Hand-over note after the visit to a university robotics institute.

They want a full-size humanoid robot for research on walking and handling: a hydraulic walker carrying two electric arms and two scanning cameras. It is a single machine, built to order by us: 1 a year.

What it must do
- Walk slowly indoors on a flat floor, balanced at every moment. Steps of at least 150 mm, one a minute or quicker. Turn at least 10° in a step.
- The walking part carries 30 kg above it.
- Take a 0.5 kg object about 50 mm across from a stand 1.3 m high, 300 mm in front of its chest, feel that it holds it, and pass it to the other hand.
- Sweep both cameras together, at least 8° each way.
- Hold its pose if power fails. It must not sink or drop the object.

Limits
- 2.2 m high at most, for their doors.
- 180 kg at most, for their safety hoist.

What it connects to (all theirs; power and computer stand beside the robot)
- Oil at 6.9 MPa, 6 L/min.
- 24 V DC, and a computer that reads and commands every joint.
- Two television cameras, each 80 wide, 188 long and 212 mm high with its focus drive, 2.2 kg.

Use
- A few hours a week at room temperature, by research staff. They will take it apart and alter it themselves.
- It is also for teaching: students should see the drives at work.

Money
- The grant allows €150,000 for the robot without power unit and computer. Nothing may depend on tooling that only a series would repay.

Our side: a special-machine workshop with turning, milling, grinding, sheet-metal work, welding, printing and a model shop. Foundries, moulders, laser cutters, gear cutters, hardeners and board makers are within reach, besides the usual catalogues for hydraulics, drives and bearings.

## Design

**Standing on one foot**

I size at the 180 kg limit, which is 1,766 N. A 150 mm step puts the weight up to 75 mm ahead of or behind a leg joint. I allow 100 mm, so hip, knee and ankle must each hold 177 Nm.

Sideways is harder. One way to get over the standing foot is a roll axis in each hip. On one leg about 150 kg then hangs 180 mm inside that hip: 150 × 9.81 × 0.18 = 265 Nm, which needs a larger cylinder than any pitch joint. I leave the hips stiff sideways and shift the upper body instead, with one axis for both legs. A single pivot under the torso would tip the cameras with it. So a 295 mm link and a parallel strap make a parallelogram, and the torso moves sideways but stays level. At 20° it moves 295 × sin 20° = 101 mm. Torso, arms and pedestal, about 33 kg, go with it. In a machine of 160 kg that brings the common centre 33 × 101 / 160 = 21 mm aside, and the link itself adds about 2 mm. The lean alone would barely reach a sole that began 22 mm from the middle. Raising the arm on that side gives about 5 mm more, which would make 6 mm inside the edge. A fall of 160 kg could kill, so each sole begins 8 mm from the middle, and the 6 mm become 20 mm. That is still little, and it is the price of level cameras. It leaves 16 mm between the feet. The heads of the lug screws would take 12 mm of that, so they are sunk into the foot's inner wall. The smaller heads along the sole leave 8 mm, to be checked as the feet pass each other. The torso also needs lifting eyes for the hoist's sling, which goes with every step and hangs barely slack. Eyes, shelf and frame screws must hold such a fall with the legs hanging below.

Once the other foot is off the floor, a roll axis in the sole leans the leg outward and adds margin. At the sole's inner edge the weight acts 202 mm from that axis: 357 Nm. Its cylinder therefore stands upright on the inner side of the foot, on a lever of at least 130 mm.

For turning, each leg block swings out 15° about one vertical shaft behind the pelvis. With hip, knee, ankle and sole that makes five axes a leg, and eleven with the lean.

**Oil that also brakes**

A double-rod cylinder of 32 mm bore with 16 mm rods has 603 mm² on both sides, so it pushes and pulls 4.16 kN at 6.9 MPa. The shortest lever at hip and knee is 49 mm, at the end of the travel: 204 Nm. The ankle has 53 mm and 221 Nm. A 25 mm bore with 12 mm rods gives only 128 Nm. I use the 32 mm bore throughout, in two strokes. All eleven axes moving together take about 5 L/min of the 6 available.

Servo valves would be smoother, but a step a minute doesn't need them and the grant would feel them. Each joint gets a closed-centre solenoid poppet valve and two throttle-checks. Without current the poppets shut and the trapped oil holds the joint. Bypass valves let hips and ankles float while both feet are down. A line that is throttled on its way out can reach 17 MPa, so everything between valve and cylinder is rated 21 MPa.

The thigh is 165 mm wide because of what it holds: knee and hip cylinders side by side at 50 mm centres with 45 mm caps, and valves 136 mm long across the 145 mm inside.

At the knee, weight on the sole's inner edge acts 183 mm aside: 323 Nm over a 96 mm bearing span, which gives 3.4 kN. Half the thrust adds 2.1 kN and half the weight 0.9 kN. That is 6.4 kN on one bearing if all three point the same way. A single-row 20 × 42 bearing carries about 5 kN at rest. The double-row one carries 9.6 kN, so hip, knee and ankle get that. At the waist, 1,766 N acts 287 mm from the shaft and puts 4.8 kN on each 30 × 62 bearing. The waist cylinder lies above their middle and adds up to 3.3 kN. That makes about 8 kN, against a static rating of about 11 kN.

**Plates instead of castings**

Castings would need patterns for one machine. Welding would pull the bores out of line and can't be undone by the customer. So the boxes are flat plates screwed edge to face, mostly 10 mm thick, laser-cut, with bores and butt edges milled; the 20 mm waist ears are milled from a block. Foot frames, leg blocks, waist arms, shoulder bays and cages also get dowels. Their holes are reamed through both plates after screwing, so these go back together in line. In steel the two soles alone would weigh 10 kg instead of 3.6 kg, and with all the other leg plates in steel too the machine would exceed the hoist limit. The leg plates are aluminium 7075-T6. Torso and upper arms are 6061-T6.

Bearing housings are turned with pilot and seat in one chucking. The walker's shafts and pins are 42CrMo4, with the cylinder pins hardened and ground. Manifolds are milled blocks with drilled galleries.

**Hands that meet in the middle**

From shoulder to grip is 857 mm. To a stand at 1.3 m the drop is 642 mm, so the hand reaches 568 mm forward of the shoulder, or 428 mm in front of the chest. To pass an object, the upper arm swings forward clear of the chest, the elbow bends 90° and the arm twists in: 430 × sin 45° = 304 mm, and the twist axis is 306 mm from the middle. The twist has 60°. Pitch, twist, roll, elbow, forearm twist, wrist and grip make seven axes.

A 6 kg arm held forward, with its centre 350 mm out and 0.5 kg in the hand, needs 25 Nm at the shoulder. A 1 Nm gearmotor through a 3 to 1 spur stage and a 36 to 1 worm gives 36 Nm, with the greased worm at 35% efficiency. Shoulder roll needs about 15 Nm by my estimate. A 6 Nm worm gearmotor and a 3 to 1 stage give 17 Nm, and the elbow has the same drive with less to lift. Worms hold these axes without power. The twists and the wrist run on gearmotors without a worm, which can be driven backwards, so their motors have spring brakes.

The grip motor's 1.5 Nm closes thumb and fingers together through a link: 1.5 / (0.094 + 0.107) = 7.5 N at the tips. Two rubber faces at a friction of 0.7 hold 10 N against the object's 5 N. Touch switches lie under the pads. Forearm and wrist are clear acrylic boxes, because their loads are small and students can watch the gears through them.

**Cameras in the chest**

A head on a 2.0 m body would add at least the camera's 212 mm and break the height limit. The cameras stand in the chest, 268 mm apart. One motor turns both by cranks and a bar. Two motors would have to be kept parallel by control.

**Hoses and assembly**

Oil and two cable tethers enter under the pelvis. Hoses shorten under pressure, so those that a joint pulls on hang in loops with at least 10% to spare. Looms are clipped before they reach a board. Every joint has a potentiometer.

Shank and thigh are each built on one side plate: housings, cylinder on its trunnion, sleeves, then the other plate. The sleeves rest in the housings until the shaft comes. Link and pedestal join the pelvis, then come the legs, then the torso and last its arms. Hoses and looms go on last. Hip, knee and ankle come apart by the shaft's end screw and the clipped pin of the cylinder. At the knee the potentiometer and its stay come off first.

**Against the brief**

- Step of 150 mm: geometry and torque met; even 200 mm needs only 7° at each hip. Balance at lift-off rests on about 20 mm, and that with one arm raised: to be tested.
- One step a minute: to be tested. The full lean from side to side takes 4 s at 10°/s.
- Turning 10°: 15° available, to be tested under load. The waist is throttled on the way in, so it turns only where it pushes its load, or with the pelvis level.
- 30 kg carried: met. With that load in place of its own 33 kg the machine comes to 160 − 33 + 30 = 157 kg, within the 180 kg used above.
- 0.5 kg object: met by estimate. Shoulder roll has the least reserve.
- 50 mm object: met; the hand opens about 80 mm.
- Feeling the hold: not shown. Thumb and fingers have their switches, but four fingers share the 7.5 N, about 1.9 N each. The force that closes a switch has to be had from its maker before release.
- Stand at 1.3 m, 300 mm ahead: met, 428 mm. Passing: met in reach.
- Camera sweep: met, 10° each way. Play of 0.15 mm at each of two crank pins adds up to 0.7° on a 25 mm crank, and its effect on ranging is to be tested.
- Pose and object held without power: the grip's worm keeps the object in the hand, and closed valves, worms and brakes hold the joints. That nothing sinks isn't shown yet. Slow creep past the piston seals is to be tested under full load, and the brakes' holding torque compared with the load on twists and wrist. A joint that sinks needs a mechanical lock or a stronger brake.
- Height: met, 2.0 m. Mass: about 160 kg by estimate, to be weighed. Hanging from their hoist: missed, see the open points.
- Drives visible: met, by open frames and acrylic. Fingers can reach moving gears and cylinders through the frames, and covers can't close the gaps between the limbs. So the robot comes with a barrier of stock mesh panels 2 m high, through which the drives can still be seen. Between the stops that the arms still need, a raised hand is up to 1.94 + 0.21 × sin 60° + 0.51 = 2.63 m above the floor. A fall over the sole's edge lays it about 2.65 m from that edge, which is itself up to 0.35 m from the middle when the leg is swung out. Fingers put through the mesh need another 0.2 m. The barrier therefore stands 3.2 m from the line on which the robot walks. That takes a floor 6.4 m wide, to be agreed with the institute. Power unit and computer stand outside the barrier, with the stop button in reach, and hoses and tethers pass under the mesh. The gate forces open a switch in series with the stop button, which cuts oil and current. They come back only by a reset button outside, from where the whole floor is in view.
- Cost: not costed, so the €150,000 is still open; parts and hours have to be priced before we accept the order. Screwed plates, one cylinder bore, on-off valves and catalogue gearmotors serve it.

Two cautions for the control software. The hands hang beside the trunk link, so an arm must swing out 20° before a full lean. No arm axis from shoulder to wrist has hard stops. Each needs stops that hold its drive's peak torque, or a software fault can drive the arm into itself and tear its loom. Even between its stops an arm can close on someone's hand, so it moves only behind the barrier.

Open points, not yet in the model below. Both are needs still missed, and hold up its release:
- lifting eyes on a torso that holds a fall. The sling's pull has to be worked out from its slack and the stretch of their hoist, and eyes, shelf and frame screws sized for it
- stops on the six axes of each arm from shoulder to wrist. They have to hold 58 Nm at the shoulder pitch, 32 Nm at the arm twist, 27 Nm at shoulder roll and elbow, and 4.5 Nm at forearm twist and wrist. Each needs a place that stays clear of gears and loom through the whole range

design.py (build123d, millimetres) builds the pieces and their assembly, and ends with product, the parts list, where each made piece names the folder of its shop programs. Its other words: bodies: what moves as one, the first standing still; joins: how the copies of a body hold; joints: a tree, each at 0 in the pose drawn; loops: pins that close a linkage; couples: gears, screws, belts and cables; cables: drawn only; order: each copy with the way it comes from, and how far; show: about six seconds of the product at work; yearly: how many are made in a year; spec: the ratings, loads, sizes and flows of such a product; drives: what moves each axis; tools: tool points with their payload; balances: it walks, flies, swims or balances; tolerances: datums, sizes and fits that matter, by piece. Part 1 of 5:

FILE: design.py
"""A hydraulic walker of eleven axes that carries two electric arms of seven axes each and two scanning cameras."""

from collections import defaultdict
from contextlib import contextmanager
from math import acos, atan2, cos, degrees, hypot, pi, radians, sin, sqrt, tan

from build123d import *


X, Y, Z = Vector(1, 0, 0), Vector(0, 1, 0), Vector(0, 0, 1)

# Threads and fits
PITCH = {3: 0.5, 4: 0.7, 5: 0.8, 6: 1, 8: 1.25, 10: 1, 12: 1.75, 14: 1, 25: 1}  # M10, M14 and M25 are fine threads
CLEAR = {3: 3.4, 4: 4.5, 5: 5.5, 6: 6.6, 8: 9, 12: 13.5}
TAP_DEPTH = {3: 9, 4: 12, 5: 13, 6: 15, 8: 20, 10: 10, 12: 22}
SINK = 2.24  # ISO 10642 head, in thread diameters
HEAD_POCKET = (6, 3.2)
CAP_HEAD = {3: (5.5, 2.5), 4: (7, 3), 5: (8.5, 4), 6: (10, 5), 8: (13, 6), 12: (18, 10)}  # ISO 4762: diameter, key
SLIP, RUN, PRESS = 0.02, 0.05, 0.03  # off the shaft for a slip and a running fit, onto it for a press fit
TIGHT = 0.02  # off the hole for a link pin or a bearing's outer ring
BOND = 0.06
DOWEL_HOLE = {4: 3.99, 6: 5.99}  # reamed P7, for an ISO 8734 dowel in aluminium, through both plates as they stand screwed together
BORE_POSITION = 0.05  # of the bores that set two bearings of one shaft in line
SPRING_HOLE = {3: 3.05, 4: 4.05}  # drilled H12, for an ISO 8748 coiled pin, which takes up 0.1 of offset between hub and shaft
K5, DOWEL_OVER = 0.01, 0.01  # onto the shaft for a bearing's inner ring, and onto an m6 dowel
GROUND = 0.04  # what the grinder takes off bright bar
LEAD_IN = 0.4  # on turned edges; the edges of plates are only broken, and are drawn sharp
END_PLAY, FLOAT, PIN_PLAY, DRAW = 0.5, 0.3, 0.6, 1  # beside an eye, between two bearings, under a clip, and at the end of a clamped shaft
BEARINGS = {"6800": (10, 19, 5), "7000": (10, 26, 8), "6801": (12, 21, 5), "6901": (12, 24, 6), "6001": (12, 28, 8), "6902": (15, 28, 7), "6004": (20, 42, 12), "3004": (20, 42, 16), "6206": (30, 62, 16)}
SET_COLLAR = (15, 25, 12)  # DIN 705 A
CLIPS = {20: (15, 29.4, 1.5), 16: (12, 23.4, 1.3), 6: (5, 11.3, 0.7)}  # DIN 6799 by shaft: groove, outside, thickness

# The walker's skeleton; x is measured from the middle to the robot's left
ANKLE_Z, KNEE_Z, HIP_Z, LEAN_Z = 85, 455, 905, 970
SHANK_L, THIGH_L, TRUNK_L = KNEE_Z - ANKLE_Z, HIP_Z - KNEE_Z, 295
WAIST_Y = 225
LEAN_POSE, LEAN_TRAVEL = -3, 20
PLATE, THICK, SKIN, GAP = 10, 12, 6, 3
HEAD_R, LEVER = 36, 60
LEG_OUT = 260
THIGH_W, SHANK_W = 165, 112
THIGH_X, SHANK_X = LEG_OUT - THIGH_W / 2, LEG_OUT - PLATE - GAP - SHANK_W / 2
BLOCK_W = THIGH_W + 2 * (GAP + PLATE)
CHEEKS_W = SHANK_W + 2 * (GAP + PLATE)

# A walker's hinge: two housed bearings, two bushes, a sleeve and a shaft
SHAFT_D, SEAT_D, SEAT_W = BEARINGS["6004"]
RING_D, BUSH_D = 27, 24
PIPE, TUBE = (20.5, 26.9), (17, 22)  # bore and outside of DN 20 pipe and of 22 x 2.5 tube
PILOT_D, FLANGE_D, FLANGE_T, BOLT_CIRCLE, THROAT_D = 50, 70, 8, 60, 34
LEG_SEAT_W, LEG_FLANGE_T = BEARINGS["3004"][2], 10
HOUSINGS = {"Bearing housing": ("6004", FLANGE_T), "Foot bearing housing": ("6004", FLANGE_T), "Leg bearing housing": ("3004", LEG_FLANGE_T)}
SLEEVE_D, SLEEVE_NOSE, SLEEVE_SOCKET, LEAN_SPIGOT = THROAT_D - 0.5, 1, 1.5, 3
SHAFT_HEAD, KNEE_HEAD, WASHER_T = 5, 8, 8
PIN_D, PIN_HEAD_D, PIN_HEAD_T, PIN_TAIL, PIN_RELIEF = 20, 25, 2.5, 4, (19.2, 2)
POST_D, POST_PILOT, TIE_D = 30, 20, 16
POST_FOOT, POST_SCREW, POST_WASHER = (50, 8), 12, (44, 6)  # 35 kN of preload keeps a long post's foot down to 250 Nm, against 170 at full thrust
POST_RELIEF = 6  # the thread begins this deep in a long post, so that its screw stretches over more than a diameter
LOCK_WASHER = (5.4, 9, 1.8)  # DIN 25201 wedge-locking pair for M5, under the short grip of a waist potentiometer's ears
EDGE = 4  # how far a plate stands beyond the one that is screwed to it, where it can
GROMMETS = {30: PLATE, 40: 6}  # hole, wall
HOSE, FEED_HOSE, SUPPLY_HOSE, LOOM, HARNESS, TWIN, LEAD, THREAD_LEAD = 6, 8, 12, 8, 5, 4, 2.5, 1.2  # a lead has two or three cores in one sheath
P_CLIP_W, P_CLIP_T, P_CLIP_TAB = 10, 0.8, 5
POTS = {6: (20, 6, 13, 2, 3, 9, 8), 10: (28, 6, 17, 2, 3, 13, 8), 12: (28, 6, 18, 2, 3, 15, 10), 15: (32, 6, 20, 2, 3, 18, 8),
        20: (48, 12, 30, 4, 5, 27, 18), 30: (60, 12, 40, 4, 5, 38, 16)}  # by bore: case d, t; ear radius, t, screw; rotor d, length
ROTOR_L = POTS[SHAFT_D][-1]

# Double-rod cylinders
BAR, BORE, ROD_D, TUBE_D, CAP_W, CAP_L, HEAD_L, PISTON_L = 69, 32, 16, 42, 45, 24, 36, 20
STUB_D, STUB_L, EYE_D, EYE_W = 12, 11, 36, 16
LINER_D, LINER_L = 14, 10  # ISO 3547 wrapped bush
NIPPLE_D, NIPPLE_L = 10, 10
CYLINDERS = {"Leg": (60, 0, 95), "Short": (42, 90, 179)}  # stroke, trunnion behind the head's middle, least length between the pins
PROOF_BAR = 210  # a line that meters out carries the supply and the load's pressure together, up to 170 bar on a heel
THRUST = BAR / 10 * pi / 4 * (BORE**2 - ROD_D**2)
CAP_ROOM = CAP_W / 2 + END_PLAY
EYE_ROOM = EYE_W / 2 + END_PLAY

# Valves and manifolds
VALVE_W, VALVE_BODY, VALVE_L, VALVE_SCREW = 32, 70, 136, 11
MANIFOLD_T, MANIFOLD_W = 20, THIGH_W - 2 * PLATE
GALLERY_X, GALLERY_Z, GALLERY_D, WORK_X, PORT_X, PASSAGE_D = 28, 2, 9, 12, 14, 4.5
PORT, STUD_L = 10, 8  # ISO 9974 port and stud end, M10 x 1
THROTTLE_D, THROTTLE_H, THROTTLE_REACH, FITTING_H = 14, 14, 14, 16
BYPASS = (30, 40, 50)
BYPASS_SCREW, BYPASS_PORTS, BYPASS_PORT_Z, COIL_L = 14, (-18, -6, 6, 18), 12, 36

# Foot
FOOT_IN, FOOT_FRONT, FOOT_REAR, FOOT_H, SOLE_T = 8, -150, 200, 80, 8  # depth
ROLL_X, ROLL_Z = 210, 45
FOOT_SCREW_Z, SOLE_SCREW_X, SOLE_SCREW_Y = (14, 38, 62), (70, 130, 210), (-100, 25, 150)
FOOT_HOLE, FOOT_HOLE_D = (106, 15), 10
FOOT_WINDOWS, FOOT_WINDOW_D = [(y, 44) for y in (20, 80, 140)], 40
LUG_PIN, LUG_TOP, LUG_SCREW_Z, PIN_ACCESS_D = (72, 40), 66, (22, 54), 24
SOLE_RAM_Y, SOLE_RAM = -62, (80, 222)
UPRIGHT_W, UPRIGHT_NOSE, UPRIGHT_SCREW_Z = 32, 18, (36, 66)
FRAME_INSET = SEAT_W + ROTOR_L + GAP
FRAME_FRONT, FRAME_REAR, FRAME_LOW, FRAME_TOP = FOOT_FRONT + FRAME_INSET, FOOT_REAR - FRAME_INSET, 23, 77
FRAME_IN, BULKHEAD_Y = LEG_OUT - CHEEKS_W, (FRAME_FRONT + PLATE / 2, FRAME_REAR - PLATE / 2)
FRAME_SCREW_Z, FRAME_PIN_Z, UPRIGHT_PIN_Z = (31, 50, 69), (40.5, 59.5), 51  # dowels
LUG_Y = [SOLE_RAM_Y + s * (EYE_ROOM + PLATE / 2) for s in (-1, 1)]
UPRIGHT_Y = [SOLE_RAM_Y + s * (CAP_ROOM + THICK / 2) for s in (-1, 1)]

# Shank, from the knee
KNEE_EYE = (LEVER * cos(radians(25)), -LEVER * sin(radians(25)))
RAM_Y, RAM_L = 72, 124
ANKLE_RAM = (RAM_Y, RAM_L - SHANK_L)
SHANK_FACE = (-58, -278)
SHANK_BACK = [(0, -SHANK_L, HEAD_R), (56, -SHANK_L + 54, -16), (76, -255, 20), (76, -140, 20), (*KNEE_EYE, 18), (0, 0, HEAD_R)]
SHANK_HOLES, SHANK_HOLE_D = (-99, -164, -229), 42
SHANK_SCREW_Z, SHANK_TIES = (-72, -168, -264), [(20, -85), (0, -290)]
SHANK_BYPASS, SHANK_WINDOWS, SHANK_WINDOW_D = (4, -175), [(58, -118), (62, -185)], 30
COLLAR_D = 70
KNEE_POT_D, KNEE_POT_T, SPINDLE_D, KNEE_POT_SCREW = 48, 22, 6, 12
STAY_T, STAY_W, STAY_DROP, STAY_FOOT = 2, 20, 52, 36
STAY_SCREW_Z = (-68, -80)
COLLAR_L = THIGH_W - 2 * PLATE - GAP - SHANK_W
STAY_REACH = COLLAR_L + PLATE + KNEE_HEAD + 1 + KNEE_POT_T

# Thigh, from the hip
KNEE_RAM, HIP_RAM, HIP_RAM_X = (RAM_Y, RAM_L - THIGH_L), (RAM_Y, -RAM_L), 141
THIGH_FACE = (-143, -411)
THIGH_BACK = [(0, -THIGH_L, HEAD_R), (*KNEE_RAM, 28), (95, -240, 20), (95, -115, 20), (54, -34, -16), (0, 0, HEAD_R)]
STATION_Z, STATION_PITCH, STATION_END = -233, 55, 24
SLOT_X, SLOT_L, SLOT_W = 33, 50, 21
THIGH_HOLE_Z, THIGH_HOLE_D = -355, 42
THIGH_SCREW_Z = (-158, -237, -316, -396)
THIGH_SMALL_HOLES, THIGH_SMALL_HOLE_D = [(55, -152), (58, -326), (46, -398), (20, -398)], 3.5
THIGH_MANIFOLD_Y, MANIFOLD_SCREW_Z = -4, (-55, 55)
THIGH_TIES, THIGH_BYPASS = [(0, -90), (-8, -385)], (82, -215)
THIGH_WINDOWS, THIGH_WINDOW_D = [(35, -170), (35, -290)], 28

# Pelvis: two leg blocks, from the hip's height
BLOCK_FRONT, BLOCK_H, EAR_R, EAR_T, EAR_GAP = -270, 70, 55, 20, 2
BLOCK_REAR = WAIST_Y - EAR_R
BLOCK_OUT = THIGH_X + BLOCK_W / 2
BAR_SLOT_X, BAR_SLOT_L, BAR_SLOT_W, BLOCK_SCREW_Z = 42, 60, 28, (-22, 22)
RIB_Y, BLOCK_MANIFOLD_X, BLOCK_STATION = -108, 185, 47
BEAM_Z, BEAM_H, BEAM_STEP = 33, 122, (EAR_T + EAR_GAP) / 2
WALL_SCREW_Z, WALL_PIN_Z, EAR_SCREW_X, EAR_END_SCREW = (-22, 0, 22), (-42, 42), (118, 178, 238), 25
WAIST_RAM_Y, WAIST_RAM_Z, WAIST_EYE_X, WAIST_RAM_X = 122, 53, 40, 222
BRACKET_W, BRACKET_SCREW, ROD_WINDOW, TOWER_TOP = 44, 13, (38, 24), 91
WAIST_D, _, WAIST_SEAT_W = BEARINGS["6206"]
WAIST_RING_D, WAIST_CAP_D = 38, 44
BOARD_L, BOARD_W, BOARD_T, BOARD_HOLES, STANDOFF_L = 110, 60, 1.6, (100, 50), 8
VALVE_BOARD_Y, BLOCK_CLIP_Y, RIB_CLIP_X = -188, -85, 20
VALVE_PLUGS = {"supply": (2, 25), "tether": (2, -3), "leg": (42, 0), "waist valve": (-45, 9), "hip valve": (-45, -9), "waist pot": (-32, 0), "lean valve": (-32, -14), "lean pot": (-32, 14)}
ARM_PLUGS = {"supply": (-27, 21), "tether": (3, 21), "arm": (0, -21), "pitch": (-2, 0)}

# Centre block, from the lean axis
TRUNK_Y, TRUNK_D, STRAP_T = -27, 192, 6  # depth
CENTRE_D = TRUNK_D + 4 * PLATE
CENTRE_FRONT, CENTRE_REAR = TRUNK_Y - CENTRE_D / 2, TRUNK_Y + CENTRE_D / 2
CENTRE_W, CENTRE_LOW, CENTRE_TOP, TAB_W, TAB_LOW = 114, -118, 76, 70, -165
LEAN_EYE, STRAP_PIN, STRAP_W, STRAP_PIN_D, STRAP_PIN_HEAD = (70, 0), (125, 55), 44, 16, 22
CENTRE_STEP, CENTRE_ARM = (88, -18), (147, 34)
CENTRE_HOLES = [(26, -40, 28), (20, -86, 18)]
CENTRE_SIDE_X, CENTRE_SIDE_Z, CENTRE_SCREW_Z, FACE_T, FACE_TOP = 49, (-104, -20), (-94, -62), 3, 48
ARM_Z = [HIP_Z + BEAM_Z - LEAN_Z + s * (BEAM_H / 2 + BEAM_STEP + EAR_GAP + THICK / 2) for s in (-1, 1)]
ARM_SCREW_X, ARM_PIN_X = (-44, -22, 22, 44), (-33, 33)
WAIST_H = ARM_Z[1] - ARM_Z[0] + THICK
FEED_Z, FEED_X, FEED_SCREW_X = -153, 18, 22
TETHER, TETHER_T, TETHER_DROP, TETHER_Y = (104, 56), 6, 26, 58
TETHER_POSTS, SOCKET_X, SOCKET, SOCKET_NUT, SOCKET_L = [(0, -18), (0, 6)], 30, 25, (30, 4), 40

# Trunk link, from the lean axis, and pedestal, from the upper pivot
TRUNK_EDGE, TRUNK_FOOT_R = [(52, 76), (110, 250), (110, 318)], 30
LEAN_RAM, TRUNK_TIES = (0, 112), [(-74, 292), (74, 292)]
TRUNK_HOLES, TRUNK_HOLE_D = [(-45, 214), (45, 214)], 30
TRUNK_SMALL_HOLES, SMALL_HOLE_D = [(0, 178), (0, 216), (0, 254), (-98, 292), (-86, 266), (-48, 284)], 8
PEDESTAL_D, PEDESTAL_TOP, PEDESTAL_HALF = TRUNK_D - 2 * (PLATE + GAP), 132, 58
PEDESTAL_EDGE = [(0, 0, HEAD_R), (50, 10), (50, 42), (141, 50, 8), (141, 80, 8), (PEDESTAL_HALF, 88), (PEDESTAL_HALF, PEDESTAL_TOP), (-PEDESTAL_HALF, PEDESTAL_TOP),
                 (-PEDESTAL_HALF, 80), (-35, 56), (-35, 40), (-PEDESTAL_HALF, 40), (-PEDESTAL_HALF, 20)]
PEDESTAL_HOLES, DECK_SCREW_X = [(0, 55), (0, 75)], (-40, 40)
DECK_Z = LEAN_Z + TRUNK_L + PEDESTAL_TOP
PILLARS, PILLAR_D = [(x, y) for x in (-44, 44) for y in (-40, 28)], 20

# Torso, as it stands with the trunk upright
TORSO_W, TORSO_D, TORSO_Y, TORSO_LOW, TORSO_TOP = 370, 280, -10, 1468, 2000  # depth
FRAME_BAR, FRAME_T, MULLION_X, TRANSOM_Z, WALL_SCREW_LOW = 20, 8, 31, 1700, 1872
POST_X = (TORSO_W - FRAME_BAR) / 2
TORSO_INSIDE = TORSO_D - 2 * FRAME_T
SHELF_T, RAIL_H, SHELF_SCREW_Y, RAIL_SCREW_X = 6, 15, (-100, 100), (-150, 0, 150)
SHELF_LOW = TORSO_LOW - SHELF_T
FRAME_HOLES, FRAME_HOLE_D = [(-MULLION_X, 1754), (POST_X, 1754)], 5.5
SHELF_CABLE, SHELF_CABLE_D = (0, 85), 40
VOICE, VOICE_T, VOICE_Z, VOICE_SCREW = (82, 120), 3, 1782, 40
SPEAKER_D, SPEAKER_H, SPEAKER_Z, SPEAKER_EAR, MICROPHONE_Z, MICROPHONE_D = 50, 20, 18, 31, -38, 14

# Eyes
EYE_X, EYE_Y, CAMERA, CAMERA_Z, CAMERA_FRONT = 134, -70, (80, 160, 152), 1492, -45
LENS_D, LENS_L, LENS_Z, FOCUS_Z = 44, 20, 42, 190
FOOTSTEP, FOOTSTEP_POST, FOOTSTEP_DROP, SMALL_POST_D = (64, 28), 24, 48, 8
POST_POCKET = 2  # a footstep's posts sit this deep in it and in the shelf, and so set its bearing under the shelf's
CRANK_L, CRANK_T, CRANK_R, LINK_T, LINK_R, LINK_PIN = 25, 8, 10, 4, 5, 4
CRANK_PIN_ANGLE = 45
CRANK_SLEEVE = (FOOTSTEP_DROP - CRANK_T) / 2
EYE_BASE_D, EYE_BASE_T, EYE_POST, EYE_POST_L, EYE_PLATE, EYE_PLATE_T = 140, 8, 25, 90, 62, 5
DRUM_D, DRUM_H, DRUM_Z, DRUM_NECK = 48, 34, 1496, (18, 32)

# Arm drives: gearmotors, and a spur stage of 3 to 1 on each
MOTOR_SHAFT, MOTOR_SHAFT_L, PINNED_SHAFT, MOTOR_PILOT, FLAT = 6, 27, 8, 12, 0.5
MOTORS = {"Pitch": (37, 80, 28, MOTOR_SHAFT, 34), "Twist": (32, 90, 26, PINNED_SHAFT, 26), "Wrist": (30, 48, 22, MOTOR_SHAFT, 27), "Eye": (64, 86, 36, MOTOR_SHAFT, 61)}  # diameter, length, screw circle, shaft, can
WORM_MOTORS = {"Arm": (40, 58, 36, 17, 28, 57, PINNED_SHAFT, 34), "Grip": (32, 46, 22, 12, 24, 31, MOTOR_SHAFT, 34)}  # box width, length, depth; shaft from its end; can d, length; shaft d, length
GEAR_TEETH, PINION_TEETH, MODULE, BACKLASH = 54, 18, 1, 0.1
MESH = MODULE * (GEAR_TEETH + PINION_TEETH) / 2
GEAR_BOSS, GEAR_W, GEAR_L, HUB_D, PINION_W, PINION_L, PINION_HUB = 2, 8, 20, 20, 10, 18, 15
GEAR_PIN_Z, PINION_SCREW_Z = 15, 14
CENTRE_TAIL = 3  # a shaft runs on past its gear, so that its centre hole lies clear of the pin's
AXLE_D, COLLAR_SMALL, COLLAR_WIDE, NUT, NUT_T = 10, 13, 15, 8, 9.2
NUT_END = [(6.4, 2), (NUT, 11)]  # a relief and the thread for an ISO 7040 lock nut
AXLE_FLANGE_D, AXLE_FLANGE_T, AXLE_BOLTS, ELBOW_FLANGE_D, ELBOW_BOLTS = 30, 3, 22, 44, 36
LINK_HOLE, LINK_EYE = LINK_PIN - TIGHT, LINK_PIN + 0.15
NUT_WASHER = (8.4, 16, 1.6)  # ISO 7089 M8
SEAT_LIP = 3  # a seat's shoulder stands at least this far in on the diameter

ARM_AXLE_D, TWIST_COLLAR, ARM_GEAR_BOSS, ARM_GEAR_W, ARM_HUB_D, ARM_GEAR_PIN_Z = 12, 16, 1, 10, 22, 15.5
ARM_PINION_W, ARM_PINION_L, ARM_PINION_PIN_Z = 12, 20, 16
PINION_BUSH_D, PINION_BUSH_L = 10, 6  # ISO 3547 wrapped bush

# Shoulder pitch: a stock worm and throated wheel, greased with an adhesive open-gear grease as are all spur gears
WHEEL_TEETH, WORM_MODULE, WORM_D, WORM_L, WHEEL_W, WHEEL_L, WHEEL_HUB, WHEEL_PIN_Z = 36, 2, 28, 32, 14, 28, 26, 14
WORM_BORE, WORM_HUB, WORM_PIN_Z, WORM_BACKLASH = 14, (22, 14), 23, 0.06
LEAD_ANGLE = degrees(atan2(WORM_MODULE, WORM_D))
WHEEL_D = WORM_MODULE * WHEEL_TEETH
WORM_LEAD = pi * WORM_MODULE
WORM_DROP = (WHEEL_D + WORM_D) / 2

# Shoulder bay and cage, from the shoulder axis
SHOULDER_Z, SHOULDER_D, WHEEL_X, WHEEL_SLEEVE_BORE, WHEEL_SLEEVE_D, SHOULDER_COLLAR_X = 1942, 15, 86, 15.25, 18, (12, 188)
BAY_LOW, BAY_W, BAY_X, WORM_SPAN = -87, POST_X - MULLION_X - PLATE, (POST_X + MULLION_X) / 2, 90
BAY_SCREW_Z, BAY_PIN_Z, BAY_TOP, BAY_PLATE_LOW = (-35, -59), (-47, -70), -28, -140  # dowels
BAY_TIE_X, BAY_TIE_Z, BAY_TIE_D, WORM_CAP = 132, (-39, -61), 10, (30, 5)
BAY_WINDOW, BAY_WINDOW_Y, BAY_SLOT, BAY_SLOT_Z = (54, 105), 90, (110, 24), -88
ARM_BOARD_Z, ARM_STANDOFF_L, BAY_CLIP_Y, BAR_CLIP_Y = -106, 22, 105, 100
CAGE_IN, CAGE_W, CAGE_D, CAGE_TOP, CAGE_LOW = 225, 125, 80, 18, -150  # depth
CAGE_T, CAGE_SKIN, CAGE_BAR, CAGE_SHELF, CAGE_SCREW_Y, CAGE_PIN_Y = 8, 3, 21, -71, (-26, 26), (-16, 16)  # dowels
CAGE_X, TWIST_X = CAGE_IN + CAGE_W / 2, 306
CAGE_SCREW_Z, CAGE_WINDOWS, CAGE_WINDOW = (-14, -128), (-38, -106), (44, 44)
TWIST_MOTOR_Y, CAGE_LOOM_X, LOOM_D = 22, 256, 14
TWIST_MOTOR_X = TWIST_X - sqrt(MESH**2 - TWIST_MOTOR_Y**2)

# Upper arm, from the shoulder roll axis
ROLL_DROP, UPPER_L, UPPER_W, UPPER_D, UPPER_TOP, UPPER_END = 214, 213, 76, 80, 42, 35  # depth
UPPER_FACE_T, UPPER_SIDE_T, UPPER_SIDE_TOP = 8, 6, -18
UPPER_WINDOW_W, UPPER_WINDOWS, UPPER_BAR_W = 30, [(16, UPPER_TOP), (-64, -16), (-95, -88), (-225, -102)], 16
UPPER_SCREW_Z, SIDE_WINDOW_W, SIDE_WINDOW, SIDE_HOLE = (-76, -160, -238), 40, (-135, -32), (-154, 24)
KNUCKLE_D, KNUCKLE_L, MOTOR_ASIDE = 22, 26, -11
MOTOR_RISE = sqrt(MESH**2 - MOTOR_ASIDE**2)

# Forearm, from the elbow; wrist, from its top; hand, from the wrist axis
ACRYLIC, FORE_GAP, FORE_D, FORE_R, FORE_SHOULDER = 8, 2, 84, 26, -42
FORE_IN = UPPER_W + 2 * FORE_GAP
FORE_SHELVES, FORE_SCREW_Y, FORE_MOTOR = (-66, -99, -139), (-30, 6), 56  # the motor's bearing from x, in degrees
FORE_LOW, FORE_LOOM = FORE_SHELVES[2] - ACRYLIC / 2, (-16, 28)
WRIST_DROP, WRIST_L, WRIST_W, WRIST_R, WRIST_SCREW_X = 153, 82, 64, 24, (-22, 22)
HAND_IN, HAND_T, HAND_HUB_D = 56, 4, 32
WRIST_IN = HAND_IN + 2 * (HAND_T + FORE_GAP)
THUMB_AT, FINGER_AT, THUMB_LEVER, FINGER_LEVER = (8, -128), (-8, -190), (-14, -2), (16, 0)  # levers
HAND_EDGE = [(*FINGER_AT, 14), (22, -184, 4), (22, -50, 4), (0, 0, 18), (-52, -12, 10), (-38, -104, 6)]
HAND_WINDOWS, HAND_HOLES = [((0, -55), (26, 50)), ((-4, -160), (20, 22))], [(-36, -28, 28), (-31, -68, 20)]
PALM_X, PALM_Z, PALM_T, PALM_H, PALM_SCREW = 21, -168, 10, 36, 11
PALM_PAD, PALM_PAD_T, PALM_PAD_Z = (64, 56), 12, -175
THUMB_T, FINGER_T, FINGER_PITCH, FINGER_PIN, PAD_T, PAD_START, HOLLOW_R = 12, 10, 15, 6, 6, 8, 12
THUMB_BONES, THUMB_R = [(0, 0), (50, 10), (92, -18)], (10, 8, 7)
FINGER_BONES, FINGER_R = [(0, 0), (26, -48), (66, -66), (104, -62)], (9, 8, 7, 6)
TAPE_T, THUMB_TAG, FINGER_TAG = 2, (54, -3), (40, -45)  # the touch switches under the pads, and where their wires leave
GRIP_TRAVEL = 30
TWIST_POSE, ROLL_POSE = 18, {1: 0, -1: 2}  # outward; 1 is the left arm
FOREARM_POSE, WRIST_POSE = {1: 36, -1: 7}, {1: 35, -1: 22}  # forward from palms facing each other; into the palm


# Drawing aids


def belt(*wheels):
    """The outline that a taut belt takes anticlockwise round wheels (x, y, radius): no radius is a corner, a negative one a hollow."""
    wheels = [(*wheel, 0)[:3] for wheel in wheels]
    runs = []
    for (x0, y0, r0), (x1, y1, r1) in zip(wheels, wheels[1:] + wheels[:1]):
        out = atan2(y1 - y0, x1 - x0) - acos((r0 - r1) / hypot(x1 - x0, y1 - y0))
        runs.append((Vector(x0 + r0 * cos(out), y0 + r0 * sin(out)), Vector(x1 + r1 * cos(out), y1 + r1 * sin(out))))
    edges = []
    for (start, end), (onward, _) in zip(runs, runs[1:] + runs[:1]):
        edges.append(Edge.make_line(start, end))
        if (onward - end).length > 1e-6:
            edges.append(Edge.make_tangent_arc(end, end - start, onward))
    return Face(Wire(edges))


def panel(x0, x1, y0, y1, radius=0):
    """A rectangle between these edges."""
    return belt((x0 + radius, y0 + radius, radius), (x1 - radius, y0 + radius, radius), (x1 - radius, y1 - radius, radius), (x0 + radius, y1 - radius, radius))


def section(start, outside, inside=(), edge=LEAD_IN):
    """Half the section of a turned piece along z, from steps (diameter, length); its outer corners are chamfered."""
    def stairs(steps):
        z, points = start, []
        for diameter, length in steps:
            points += [Vector(diameter / 2, 0, z), Vector(diameter / 2, 0, z + length)]
            z += length
        return points

    corners = stairs(outside) + stairs(inside or [(0, sum(length for _, length in outside))])[::-1]
    points = []
    for before, here, after in zip(corners[-1:] + corners, corners, corners[1:] + corners[:1]):
        back, on = before - here, after - here
        size = min(edge, back.length / 3, on.length / 3)
        broken = size and here.X and back.cross(on).Y > 0
        points += [here + back.normalized() * size, here + on.normalized() * size] if broken else [here]
    return Face(Wire.make_polygon(points))


def teeth(module, count, addendum=1, backlash=BACKLASH):
    """An involute wheel of 20 degrees with a tooth on the x axis."""
    pitch = module * count / 2
    base, root, tip = pitch * cos(radians(20)), pitch - 1.25 * module, pitch + addendum * module
    involute = lambda r: tan(turn := acos(min(base / r, 1))) - turn
    half = lambda r: (pi * pitch / count - backlash) / (2 * pitch) + involute(pitch) - involute(r)
    at = lambda r, angle: Vector(r * cos(angle), r * sin(angle))
    start = max(base, root + 0.3 * module)
    radii, foot = [start + (tip - start) * k / 3 for k in range(4)], half(start) + 0.2 * module / root
    edges = []
    for k in range(count):
        middle, gap = 2 * pi * k / count, pi * (2 * k + 1) / count
        edges += [Edge.make_line(at(root, middle - foot), at(start, middle - half(start))),
                  Edge.make_spline([at(r, middle - half(r)) for r in radii]),
                  Edge.make_three_point_arc(at(tip, middle - half(tip)), at(tip, middle), at(tip, middle + half(tip))),
                  Edge.make_spline([at(r, middle + half(r)) for r in radii[::-1]]),
                  Edge.make_line(at(start, middle + half(start)), at(root, middle + foot)),
                  Edge.make_three_point_arc(at(root, middle + foot), at(root, gap), at(root, 2 * gap - middle - foot))]
    return Face(Wire(edges))


def circle(diameter, count=4, first=45, centre=(0, 0)):
    """Points evenly round a circle."""
    return [(centre[0] + diameter / 2 * cos(radians(first + 360 * k / count)), centre[1] + diameter / 2 * sin(radians(first + 360 * k / count))) for k in range(count)]


def grid(xs, ys):
    return [(x, y) for x in xs for y in ys]


def both(value, middle=0):
    return (middle - value, middle + value)


def holes(diameter, points):
    """Round holes in the open sketch."""
    with Locations(*points):
        Circle(diameter / 2, mode=Mode.SUBTRACT)


def cut(profile, points, way):
    """Sinks a round tool of this profile (radius, depth) into the open part at each point."""
    tool = Solid.revolve(Face(Wire.make_polygon([(0, 0, 0)] + [(r, 0, depth) for r, depth in profile])), 360, Axis.Z)
    add([Plane(Vector(*point), z_dir=way).location * tool for point in points], mode=Mode.SUBTRACT)


def bored(diameter, depth, points, way):
    cut([(diameter / 2, 0), (diameter / 2, depth), (0, depth)], points, way)


def drilled(diameter, depth, points, way):
    cut([(diameter / 2, 0), (diameter / 2, depth), (0, depth + 0.3 * diameter)], points, way)


def tapped(size, points, way, depth=None):
    """Blind tapped holes; the drill runs three pitches past the thread."""
    depth, core = depth or TAP_DEPTH[size], round(size - PITCH[size] + 0.01, 1)
    floor = depth + 3 * PITCH[size]
    cut([(size / 2, 0), (size / 2, depth), (core / 2, depth), (core / 2, floor), (0, floor + 0.3 * core)], points, way)


def sunk(size, points, thickness, way=-Z):
    """Countersunk clearance holes through a plate, from its top or its underside."""
    mouth = round(SINK * size + 0.05, 1)
    cut([(mouth / 2, 0), (CLEAR[size] / 2, (mouth - CLEAR[size]) / 2), (CLEAR[size] / 2, thickness), (0, thickness)], [Vector(*p) - way * thickness / 2 for p in points], way)


def counterbored(points, thickness):
    """M3 clearance holes with a pocket for the head in a plate's top."""
    diameter, depth = HEAD_POCKET
    cut([(diameter / 2, 0), (diameter / 2, depth), (CLEAR[3] / 2, depth), (CLEAR[3] / 2, thickness), (0, thickness)], [(*p, thickness / 2) for p in points], -Z)


def lip_d(bearing):
    outside = BEARINGS[bearing][1]
    return outside - max(SEAT_LIP, outside // 6)


def seat(bearing, points, thickness, blind=False, bonded=False):
    """Bearing seats in a plate's top, each with a lead-in and a shoulder for the outer ring."""
    _, outside, width = BEARINGS[bearing]
    radius = (outside + BOND if bonded else outside - TIGHT) / 2
    lip, floor = lip_d(bearing) / 2, width + END_PLAY if blind else thickness
    cut([(radius + LEAD_IN, 0), (radius, LEAD_IN), (radius, width), (lip, width), (lip, floor), (0, floor)], [(*p, thickness / 2) for p in points], -Z)


def dowel_holes(size, points, way):
    """Blind holes in a plate's edge."""
    drilled(DOWEL_HOLE[size], PLATE + 2, points, way)


def housing_holes(centre):
    holes(PILOT_D, [centre])
    holes(5, circle(BOLT_CIRCLE, centre=centre))


def pot_holes(centre, bore=AXLE_D, first=0):
    holes(POTS[bore][4], circle(2 * POTS[bore][2], 2, first, centre))


def worm_motor_holes(kind, centre, up):
    """The four screws of a worm gearmotor whose can points up (1) or down (-1)."""
    width, length, _, end = WORM_MOTORS[kind][:4]
    return grid(both(width / 2 - 6, centre[0]), (centre[1] + up * (9 - end), centre[1] + up * (length - end - 6)))


# Pieces that the walker's joints share


def bearing_housing(kind):
    size, flange = HOUSINGS[kind]
    width = BEARINGS[size][2]
    with BuildPart() as part:
        revolve(section(-PLATE, [(PILOT_D - SLIP, PLATE), (FLANGE_D, flange)], [(SEAT_D - TIGHT, width), (THROAT_D, PLATE + flange - width)]))
        bored(CLEAR[5], flange, circle(BOLT_CIRCLE), Z)
    return part.part


def bush(flange, depth=PLATE - END_PLAY):
    with BuildPart() as part:
        revolve(section(-depth, [(BUSH_D + PRESS, depth), (RING_D, flange)], [(SHAFT_D, depth + flange)]))
    return part.part


def sleeve(bore, outside, length):
    with BuildPart() as part:
        revolve(section(0, [(outside, length)], [(bore, length)], 0.3))
    return part.part


def piloted_sleeve(length, socket=False):
    """Spaces two inner rings. Its ends lie in the housings' throats; with a socket, the first lies over a potentiometer's rotor."""
    nose = (RING_D, SLEEVE_NOSE)
    with BuildPart() as part:
        if socket:
            revolve(section(-SLEEVE_SOCKET, [(SLEEVE_D, SLEEVE_SOCKET + length - SLEEVE_NOSE), nose], [(RING_D + 0.3, SLEEVE_SOCKET), (PIPE[0], length)], 0.3))
        else:
            revolve(section(0, [nose, (SLEEVE_D, length - 2 * SLEEVE_NOSE), nose], [(PIPE[0], length)], 0.3))
    return part.part


def shaft(grip, diameter=SHAFT_D, head_d=RING_D, head=SHAFT_HEAD):
    """A headed shaft, a little shorter than what its end screw clamps."""
    with BuildPart() as part:
        revolve(section(-head, [(head_d, head), (diameter - SLIP, grip - DRAW)]))
        tapped(8, [(0, 0, grip - DRAW)], -Z, 15)
    return part.part


def end_washer(diameter):
    with BuildPart() as part:
        revolve(section(-WASHER_T / 2, [(diameter, WASHER_T)]))
        sunk(8, [(0, 0)], WASHER_T)
    return part.part


def pin(grip, diameter=PIN_D, head_d=PIN_HEAD_D, head=PIN_HEAD_T, tail=PIN_TAIL, tight=PLATE):
    """A headed pivot pin with a groove for its clip."""
    groove, _, clip = CLIPS[diameter]
    shank = [PIN_RELIEF, (diameter + PRESS, tight - PIN_RELIEF[1])] * bool(tight) + [(diameter - RUN, grip + PIN_PLAY - tight)]
    with BuildPart() as part:
        revolve(section(-head, [(head_d, head), *shank, (groove, clip + 0.1), (diameter - RUN, tail)], edge=0))
        chamfer([part.edges().filter_by(GeomType.CIRCLE).sort_by(Axis.Z)[k] for k in (0, -1)], LEAD_IN)
    return part.part


POSTS = {
    "Ankle post": SHANK_W / 2 - PLATE - CAP_ROOM,
    "Long post": SHANK_X - CAP_ROOM - (LEG_OUT - THIGH_W + PLATE),
    "Knee post": LEG_OUT - PLATE - SHANK_X - CAP_ROOM,
    "Hip inner post": HIP_RAM_X - CAP_ROOM - (LEG_OUT - THIGH_W + PLATE),
    "Hip outer post": LEG_OUT - PLATE - HIP_RAM_X - CAP_ROOM,
}


def trunnion_post(length):
    """One that is longer than it is thick stands on a wide foot."""
    long = length > POST_D
    body = [POST_FOOT, (POST_D, length - POST_FOOT[1])] if long else [(POST_D, length)]
    with BuildPart() as part:
        revolve(section(END_PLAY - PLATE, [(POST_PILOT - SLIP, PLATE - END_PLAY), *body]))
        bored(LINER_D, STUB_L, [(0, 0, length)], -Z)
        if long:
            tapped(POST_SCREW, [(0, 0, END_PLAY - PLATE)], Z)
            bored(CLEAR[POST_SCREW], POST_RELIEF, [(0, 0, END_PLAY - PLATE)], Z)
        else:
            bored(8, length + PLATE, [(0, 0, -PLATE)], Z)
    return part.part


def pillar(diameter, length, thread):
    with BuildPart() as part:
        revolve(section(0, [(diameter, length)]))
        tapped(thread, [(0, 0, 0)], Z)
        tapped(thread, [(0, 0, length)], -Z)
    return part.part


def valve_stations(stations, length):
    """The drillings of a manifold: pressure and return galleries along y, a valve face on top and two work ports under each."""
    bored(GALLERY_D, length, [(x, -length / 2, GALLERY_Z) for x in both(GALLERY_X)], Y)
    for way in (-1, 1):
        bored(PORT, TAP_DEPTH[PORT], [(x, way * length / 2, GALLERY_Z) for x in both(GALLERY_X)], Y * -way)
    drilled(PASSAGE_D, MANIFOLD_T / 2 - GALLERY_Z, [(*p, MANIFOLD_T / 2) for p in grid(both(GALLERY_X), stations)], -Z)
    drilled(PASSAGE_D, MANIFOLD_T / 2, [(*p, MANIFOLD_T / 2) for p in grid(both(WORK_X), stations)], -Z)
    tapped(PORT, [(*p, -MANIFOLD_T / 2) for p in grid(both(PORT_X), stations)], Z)
    tapped(5, [(0, y, MANIFOLD_T / 2) for station in stations for y in both(VALVE_SCREW, station)], -Z, 10)


def make_bearing_housing(): return bearing_housing("Bearing housing")
def make_leg_bearing_housing(): return bearing_housing("Leg bearing housing")
def make_post_washer(): return sleeve(CLEAR[POST_SCREW], *POST_WASHER)
def make_bush(): return bush(GAP)
def make_knee_bush(): return bush(COLLAR_L)
def make_lean_bush(): return bush(PLATE, PLATE - LEAN_SPIGOT - END_PLAY)
def make_end_washer(): return end_washer(RING_D)
def make_rotor_sleeve(): return sleeve(*PIPE, ROTOR_L)


# Foot


def make_sole():
    with BuildPart() as part:
        extrude(panel(FOOT_IN + PLATE, LEG_OUT, FOOT_FRONT + PLATE, FOOT_REAR - PLATE), SOLE_T / 2, both=True)
        tapped(4, grid(SOLE_SCREW_X, [FOOT_FRONT + PLATE]), Y)
        tapped(4, grid(SOLE_SCREW_X, [FOOT_REAR - PLATE]), -Y)
        tapped(4, grid([FOOT_IN + PLATE], SOLE_SCREW_Y), X)
    return part.part


def make_foot_end():
    with BuildPart() as part:
        with BuildSketch():
            add(panel(FOOT_IN, LEG_OUT, 0, FOOT_H))
            housing_holes((ROLL_X, ROLL_Z))
            holes(PIN_ACCESS_D, [LUG_PIN])
            holes(FOOT_HOLE_D, [FOOT_HOLE])
            holes(CLEAR[5], grid([FOOT_IN + PLATE / 2], FOOT_SCREW_Z))
            holes(CLEAR[4], grid(SOLE_SCREW_X, [SOLE_T / 2]))
        extrude(amount=PLATE / 2, both=True)
    return part.part


def foot_side(way):
    """The wall beside the other foot; its lug screws are sunk, so that their heads don't meet as the feet pass."""
    with BuildPart() as part:
        with BuildSketch():
            add(panel(FOOT_FRONT + PLATE, FOOT_REAR - PLATE, 0, FOOT_H))
            holes(CLEAR[4], grid(SOLE_SCREW_Y, [SOLE_T / 2]))
            holes(FOOT_WINDOW_D, FOOT_WINDOWS)
        extrude(amount=PLATE / 2, both=True)
        tapped(5, grid([FOOT_FRONT + PLATE], FOOT_SCREW_Z), X)
        tapped(5, grid([FOOT_REAR - PLATE], FOOT_SCREW_Z), -X)
        sunk(6, grid(LUG_Y, LUG_SCREW_Z), PLATE, way)
    return part.part


def make_foot_lug():
    with BuildPart() as part:
        with BuildSketch():
            add(belt((FOOT_IN + PLATE, SOLE_T), (LUG_PIN[0], SOLE_T), (*LUG_PIN, EYE_D / 2), (LUG_PIN[0] - PLATE, LUG_TOP), (FOOT_IN + PLATE, LUG_TOP)))
            holes(PIN_D, [LUG_PIN])
        extrude(amount=PLATE / 2, both=True)
        tapped(6, grid([FOOT_IN + PLATE], LUG_SCREW_Z), X)
    return part.part


def make_foot_cheek():
    front, rear = FRAME_FRONT - EDGE, FRAME_REAR + EDGE
    with BuildPart() as part:
        with BuildSketch():
            add(belt((front, FRAME_LOW), (rear, FRAME_LOW), (rear, FRAME_TOP), (0, ANKLE_Z, HEAD_R), (front, FRAME_TOP)))
            holes(BUSH_D, [(0, ANKLE_Z)])
            holes(PIN_D, [(LEVER, ANKLE_Z)])
            holes(CLEAR[6], grid(BULKHEAD_Y, FRAME_SCREW_Z))
            holes(DOWEL_HOLE[4], grid(BULKHEAD_Y, FRAME_PIN_Z))
            holes(6, grid(UPRIGHT_Y, UPRIGHT_SCREW_Z))
            holes(DOWEL_HOLE[6], grid(UPRIGHT_Y, [UPRIGHT_PIN_Z]))
        extrude(amount=PLATE / 2, both=True)
    return part.part


def make_foot_bulkhead():
    with BuildPart() as part:
        with BuildSketch():
            add(panel(FRAME_IN + PLATE, LEG_OUT - PLATE, FRAME_LOW, FRAME_TOP))
            holes(BUSH_D, [(ROLL_X, ROLL_Z)])
        extrude(amount=PLATE / 2, both=True)
        for x, way in ((FRAME_IN + PLATE, X), (LEG_OUT - PLATE, -X)):
            tapped(6, grid([x], FRAME_SCREW_Z), way)
            dowel_holes(4, grid([x], FRAME_PIN_Z), way)
    return part.part


def make_foot_upright():
    back, nose = FRAME_IN - UPRIGHT_W, SOLE_RAM[0] - UPRIGHT_NOSE
    low, top = both(UPRIGHT_NOSE, SOLE_RAM[1])
    with BuildPart() as part:
        with BuildSketch():
            add(belt((back, FRAME_LOW), (FRAME_IN, FRAME_LOW), (FRAME_IN, top), (nose, top), (nose, low), (back - 5, low - 5, -5)))
            holes(LINER_D, [SOLE_RAM])
        extrude(amount=THICK / 2, both=True)
        bored(CLEAR[6], UPRIGHT_W, grid([back], UPRIGHT_SCREW_Z), X)
        bored(DOWEL_HOLE[6], UPRIGHT_W, [(back, UPRIGHT_PIN_Z)], X)
    return part.part


def make_left_foot_side(): return foot_side(Z)
def make_right_foot_side(): return foot_side(-Z)
def make_sole_shaft(): return shaft(FRAME_INSET + PLATE)
def make_sole_pin(): return pin(2 * (EYE_ROOM + PLATE), head_d=PIN_ACCESS_D - 1)

# Shank


def leg_side(back, face):
    """The outline of a shank or thigh plate, its front edge let in for the face plate."""
    add(belt(*back))
    add(panel(-HEAD_R, SKIN - HEAD_R, face[1], face[0]), mode=Mode.SUBTRACT)


def make_shank_side():
    with BuildPart() as part:
        with BuildSketch():
            leg_side(SHANK_BACK, SHANK_FACE)
            housing_holes((0, 0))
            housing_holes((0, -SHANK_L))
            holes(PIN_D, [KNEE_EYE])
            holes(POST_PILOT, [ANKLE_RAM])
            holes(CLEAR[6], SHANK_TIES)
            holes(CLEAR[5], grid([SHANK_BYPASS[0]], both(BYPASS_SCREW, SHANK_BYPASS[1])))
            holes(4, grid([0], STAY_SCREW_Z))
            holes(SHANK_WINDOW_D, SHANK_WINDOWS)
        extrude(amount=PLATE / 2, both=True)
        tapped(4, grid([SKIN - HEAD_R], SHANK_SCREW_Z), X)
    return part.part


def make_shank_face():
    with BuildPart() as part:
        with BuildSketch():
            add(panel(*both(SHANK_W / 2), SHANK_FACE[1] + 0.3, SHANK_FACE[0] - 0.3))
            holes(SHANK_HOLE_D, grid([0], SHANK_HOLES))
        extrude(amount=SKIN / 2, both=True)
        sunk(4, grid(both((SHANK_W - PLATE) / 2), SHANK_SCREW_Z), SKIN)
    return part.part


def make_knee_stay():
    """Carries the knee potentiometer round the thigh; z runs along the knee axis from the shank's face."""
    path = [(-STAY_DROP - STAY_FOOT, STAY_T / 2), (-STAY_DROP, STAY_T / 2), (-STAY_DROP, STAY_REACH + STAY_T / 2), (STAY_W, STAY_REACH + STAY_T / 2)]
    with BuildPart() as part:
        with BuildSketch(Plane.XZ):
            with BuildLine():
                FilletPolyline(*path, radius=1.5 * STAY_T)
            trace(line_width=STAY_T)
        extrude(amount=STAY_W / 2, both=True)
        bored(CLEAR[4], STAY_T, grid(STAY_SCREW_Z, [0]), Z)
        bored(CLEAR[3], STAY_T, [(x, 0, STAY_REACH) for x in both(KNEE_POT_SCREW)], Z)
    return part.part


def make_knee_shaft():
    with BuildPart() as part:
        add(shaft(THIGH_W, head=KNEE_HEAD))
        drilled(SPINDLE_D, 2 * KNEE_HEAD, [(0, 0, -KNEE_HEAD)], Z)
        bored(4, RING_D / 2, [(RING_D / 2, 0, -KNEE_HEAD / 2)], -X)
    return part.part


def make_knee_collar(): return sleeve(RING_D - 0.1, COLLAR_D, COLLAR_L - 2)
def make_shank_tie(): return pillar(TIE_D, SHANK_W - 2 * PLATE, 6)
def make_ankle_post(): return trunnion_post(POSTS["Ankle post"])
def make_ankle_shaft(): return shaft(CHEEKS_W)
def make_ankle_sleeve(): return piloted_sleeve(SHANK_W - 2 * LEG_SEAT_W - ROTOR_L, socket=True)
def make_ankle_pin(): return pin(CHEEKS_W)
def make_knee_sleeve(): return piloted_sleeve(SHANK_W - 2 * LEG_SEAT_W)
def make_knee_pin(): return pin(SHANK_W)


# Thigh


def make_thigh_side():
    with BuildPart() as part:
        with BuildSketch():
            leg_side(THIGH_BACK, THIGH_FACE)
            housing_holes((0, 0))
            holes(BUSH_D, [(0, -THIGH_L)])
            holes(POST_PILOT, [KNEE_RAM, HIP_RAM])
            holes(CLEAR[6], THIGH_TIES + [(THIGH_MANIFOLD_Y, STATION_Z + z) for z in MANIFOLD_SCREW_Z])
            holes(CLEAR[5], grid([THIGH_BYPASS[0]], both(BYPASS_SCREW, THIGH_BYPASS[1])))
            holes(THIGH_WINDOW_D, THIGH_WINDOWS)
        extrude(amount=PLATE / 2, both=True)
        tapped(4, grid([SKIN - HEAD_R], THIGH_SCREW_Z), X)
    return part.part


def make_thigh_face():
    with BuildPart() as part:
        with BuildSketch():
            add(panel(*both(THIGH_W / 2), THIGH_FACE[1] + 0.3, THIGH_FACE[0] - 0.3))
            with Locations((0, STATION_Z)), GridLocations(2 * SLOT_X, STATION_PITCH, 2, 3):
                SlotOverall(SLOT_L, SLOT_W, mode=Mode.SUBTRACT)
            holes(THIGH_HOLE_D, grid(both(SLOT_X), [THIGH_HOLE_Z]))
            holes(THIGH_SMALL_HOLE_D, [(s * x, z) for x, z in THIGH_SMALL_HOLES for s in (-1, 1)])
        extrude(amount=SKIN / 2, both=True)
        sunk(4, grid(both((THIGH_W - PLATE) / 2), THIGH_SCREW_Z), SKIN)
    return part.part


def make_thigh_manifold():
    length = 2 * (STATION_PITCH + STATION_END)
    with BuildPart() as part:
        Box(MANIFOLD_W, length, MANIFOLD_T)
        valve_stations((-STATION_PITCH, 0, STATION_PITCH), length)
        for way in (-1, 1):
            tapped(6, grid([way * MANIFOLD_W / 2], MANIFOLD_SCREW_Z), X * -way)
    return part.part


def make_thigh_tie(): return pillar(TIE_D, MANIFOLD_W, 6)
def make_long_post(): return trunnion_post(POSTS["Long post"])
def make_knee_post(): return trunnion_post(POSTS["Knee post"])
def make_hip_inner_post(): return trunnion_post(POSTS["Hip inner post"])
def make_hip_outer_post(): return trunnion_post(POSTS["Hip outer post"])
def make_hip_shaft(): return shaft(BLOCK_W)
def make_hip_sleeve(): return piloted_sleeve(THIGH_W - 2 * LEG_SEAT_W - ROTOR_L, socket=True)
def make_hip_pin(): return pin(BLOCK_W)


# Leg blocks

BRACKET_Z = both(CAP_ROOM + THICK / 2, WAIST_RAM_Z)
EAR_Z = both((BEAM_H - EAR_T) / 2)


def make_block_side():
    tower = WAIST_RAM_Y - BRACKET_W / 2 - 4
    with BuildPart() as part:
        with BuildSketch():
            add(belt((BLOCK_FRONT + PLATE, -BLOCK_H / 2), (BLOCK_REAR, -BLOCK_H / 2), (BLOCK_REAR, TOWER_TOP), (tower, TOWER_TOP), (tower - 8, BLOCK_H / 2 + 8, -8), (BLOCK_FRONT + PLATE, BLOCK_H / 2)))
            holes(BUSH_D, [(0, 0)])
            holes(PIN_D, [(LEVER, 0)])
            holes(CLEAR[6], grid([RIB_Y], BLOCK_SCREW_Z) + grid(both(BRACKET_SCREW, WAIST_RAM_Y), BRACKET_Z) + [(BLOCK_REAR - THICK / 2, BEAM_Z + z) for z in WALL_SCREW_Z])
            holes(DOWEL_HOLE[6], [(BLOCK_REAR - THICK / 2, BEAM_Z + z) for z in WALL_PIN_Z])
            holes(3, grid(both(BOARD_HOLES[0] / 2, VALVE_BOARD_Y), both(BOARD_HOLES[1] / 2)))
            with Locations((WAIST_RAM_Y, WAIST_RAM_Z)):
                RectangleRounded(*ROD_WINDOW, 5, mode=Mode.SUBTRACT)
        extrude(amount=PLATE / 2, both=True)
        tapped(4, grid([BLOCK_FRONT + PLATE], BLOCK_SCREW_Z), X, 10)
        tapped(4, [(BLOCK_CLIP_Y, -BLOCK_H / 2)], Y)
    return part.part


def make_hip_bar():
    with BuildPart() as part:
        with BuildSketch():
            Rectangle(BLOCK_W, BLOCK_H)
            with GridLocations(2 * BAR_SLOT_X, 0, 2, 1):
                SlotOverall(BAR_SLOT_L, BAR_SLOT_W, mode=Mode.SUBTRACT)
        extrude(amount=PLATE / 2, both=True)
        sunk(4, grid(both((BLOCK_W - PLATE) / 2), BLOCK_SCREW_Z), PLATE)
    return part.part


def make_block_rib():
    with BuildPart() as part:
        with BuildSketch():
            Rectangle(BLOCK_W - 2 * PLATE, BLOCK_H)
            holes(CLEAR[6], grid([BLOCK_MANIFOLD_X - THIGH_X], BLOCK_SCREW_Z))
            holes(SHANK_WINDOW_D, grid(both(BAR_SLOT_X), [0]))
        extrude(amount=PLATE / 2, both=True)
        for way in (-1, 1):
            tapped(6, grid([way * (BLOCK_W / 2 - PLATE)], BLOCK_SCREW_Z), X * -way)
        tapped(4, [(RIB_CLIP_X, -BLOCK_H / 2)], Y)
    return part.part


def make_block_wall():
    with BuildPart() as part:
        with BuildSketch():
            Rectangle(BLOCK_W - 2 * PLATE, BEAM_H)
            holes(CLEAR[8], grid([x - THIGH_X for x in EAR_SCREW_X], EAR_Z))
            holes(FOOT_WINDOW_D, grid(both(BAR_SLOT_X - 10), [0]))
        extrude(amount=THICK / 2, both=True)
        for way in (-1, 1):
            tapped(6, grid([way * (BLOCK_W / 2 - PLATE)], [z - BEAM_STEP for z in WALL_SCREW_Z]), X * -way, 14)
            dowel_holes(6, grid([way * (BLOCK_W / 2 - PLATE)], [z - BEAM_STEP for z in WALL_PIN_Z]), X * -way)
    return part.part


def make_waist_ear():
    with BuildPart() as part:
        with BuildSketch():
            add(belt((BLOCK_OUT, -EAR_R), (BLOCK_OUT, EAR_R), (0, 0, EAR_R)))
            pot_holes((0, 0), WAIST_D)
        extrude(amount=EAR_T / 2, both=True)
        seat("6206", [(0, 0)], EAR_T)
        tapped(8, grid(EAR_SCREW_X, [-EAR_R]), Y)
        tapped(8, grid(EAR_SCREW_X, [EAR_R]), -Y)
        tapped(8, grid([BLOCK_OUT], both(EAR_END_SCREW)), -X)
    return part.part


def make_beam_end():
    with BuildPart() as part:
        with BuildSketch():
            Rectangle(2 * EAR_R, BEAM_H)
            holes(CLEAR[8], grid(both(EAR_END_SCREW), EAR_Z))
            holes(FOOT_WINDOW_D, [(0, 0)])
        extrude(amount=THICK / 2, both=True)
    return part.part


def make_waist_bracket():
    reach = BLOCK_OUT - PLATE - WAIST_RAM_X
    with BuildPart() as part:
        with BuildSketch():
            add(belt((reach, -BRACKET_W / 2), (reach, BRACKET_W / 2), (0, 0, 16)))
            holes(LINER_D, [(0, 0)])
        extrude(amount=THICK / 2, both=True)
        tapped(6, grid([reach], both(BRACKET_SCREW)), -X)
    return part.part


def make_block_manifold():
    length = 2 * (BLOCK_STATION + STATION_END)
    with BuildPart() as part:
        Box(MANIFOLD_W, length, MANIFOLD_T)
        valve_stations(both(BLOCK_STATION), length)
        for way in (-1, 1):
            tapped(6, grid([way * MANIFOLD_W / 2], BLOCK_SCREW_Z), X * -way)
    return part.part


def board():
    with BuildPart() as part:
        with BuildSketch():
            Rectangle(BOARD_L, BOARD_W)
            holes(3.2, grid(both(BOARD_HOLES[0] / 2), both(BOARD_HOLES[1] / 2)))
        extrude(amount=BOARD_T)
    return part.part


def make_valve_board(): return board()
def make_board_spacer(): return sleeve(3.2, 6, STANDOFF_L)


# Centre block

CENTRE_SCREWS = grid(both(CENTRE_SIDE_X), CENTRE_SCREW_Z)


def centre_lower(low):
    return [(-CENTRE_W / 2, CENTRE_TOP), (-CENTRE_W / 2, low), (-TAB_W / 2, low), (-TAB_W / 2, TAB_LOW), (TAB_W / 2, TAB_LOW), (TAB_W / 2, low),
            (CENTRE_W / 2, low), (CENTRE_W / 2, CENTRE_STEP[1]), CENTRE_STEP]


def centre_windows():
    for x, z, diameter in CENTRE_HOLES:
        holes(diameter, grid(both(x), [z]))


def make_centre_front():
    with BuildPart() as part:
        with BuildSketch():
            add(belt(*centre_lower(CENTRE_LOW), (CENTRE_STEP[0], CENTRE_ARM[1]), CENTRE_ARM, (CENTRE_ARM[0], CENTRE_TOP)))
            housing_holes((0, 0))
            centre_windows()
            holes(PIN_D, [LEAN_EYE])
            holes(STRAP_PIN_D, [STRAP_PIN])
            holes(CLEAR[4], CENTRE_SCREWS)
        extrude(amount=PLATE / 2, both=True)
        sunk(6, grid(both(FEED_SCREW_X), [FEED_Z]), PLATE)
    return part.part


def make_centre_face():
    with BuildPart() as part:
        with BuildSketch():
            add(panel(*both(CENTRE_W / 2), CENTRE_LOW, FACE_TOP))
            holes(FLANGE_D + 1, [(0, 0)])
            centre_windows()
        extrude(amount=FACE_T / 2, both=True)
        sunk(4, CENTRE_SCREWS, FACE_T)
    return part.part


def make_centre_rear():
    with BuildPart() as part:
        with BuildSketch():
            add(belt(*centre_lower(CENTRE_LOW - EDGE), (CENTRE_STEP[0], -CENTRE_STEP[1]), (CENTRE_W / 2, CENTRE_TOP)))
            housing_holes((0, 0))
            centre_windows()
            holes(PIN_D, [LEAN_EYE])
            holes(CLEAR[6], CENTRE_SCREWS + grid(ARM_SCREW_X, ARM_Z) + grid(both(FEED_SCREW_X), [FEED_Z]))
            holes(DOWEL_HOLE[6], grid(ARM_PIN_X, ARM_Z))
        extrude(amount=PLATE / 2, both=True)
    return part.part


def make_centre_side():
    half = CENTRE_D / 2 - PLATE
    with BuildPart() as part:
        with BuildSketch():
            add(panel(-half, half, *CENTRE_SIDE_Z))
            holes(FOOT_WINDOW_D, grid((-55, 0, 55), [sum(CENTRE_SIDE_Z) / 2]))
        extrude(amount=PLATE / 2, both=True)
        tapped(4, grid([-half], CENTRE_SCREW_Z), X, 14)
        tapped(6, grid([half], CENTRE_SCREW_Z), -X)
    return part.part


def make_waist_arm():
    with BuildPart() as part:
        with BuildSketch():
            add(belt((-CENTRE_W / 2, CENTRE_REAR), (CENTRE_W / 2, CENTRE_REAR), (0, WAIST_Y, CENTRE_W / 2)))
            holes(WAIST_D, [(0, WAIST_Y)])
            holes(PIN_D, grid(both(WAIST_EYE_X), [WAIST_RAM_Y]))
        extrude(amount=THICK / 2, both=True)
        tapped(6, grid(ARM_SCREW_X, [CENTRE_REAR]), Y)
        dowel_holes(6, grid(ARM_PIN_X, [CENTRE_REAR]), Y)
    return part.part


def make_feed_manifold():
    width = CENTRE_D - 2 * PLATE
    with BuildPart() as part:
        Box(width, TAB_W, MANIFOLD_T)
        valve_stations([0], TAB_W)
        tapped(PORT, [(s * GALLERY_X, s * FEED_X, -MANIFOLD_T / 2) for s in (-1, 1)], Z, STUD_L + 1)
        tapped(6, [(TETHER_Y + y - TRUNK_Y, x, -MANIFOLD_T / 2) for x, y in TETHER_POSTS], Z, 12)
        for way in (-1, 1):
            tapped(6, grid([way * width / 2], both(FEED_SCREW_X)), X * -way)
    return part.part
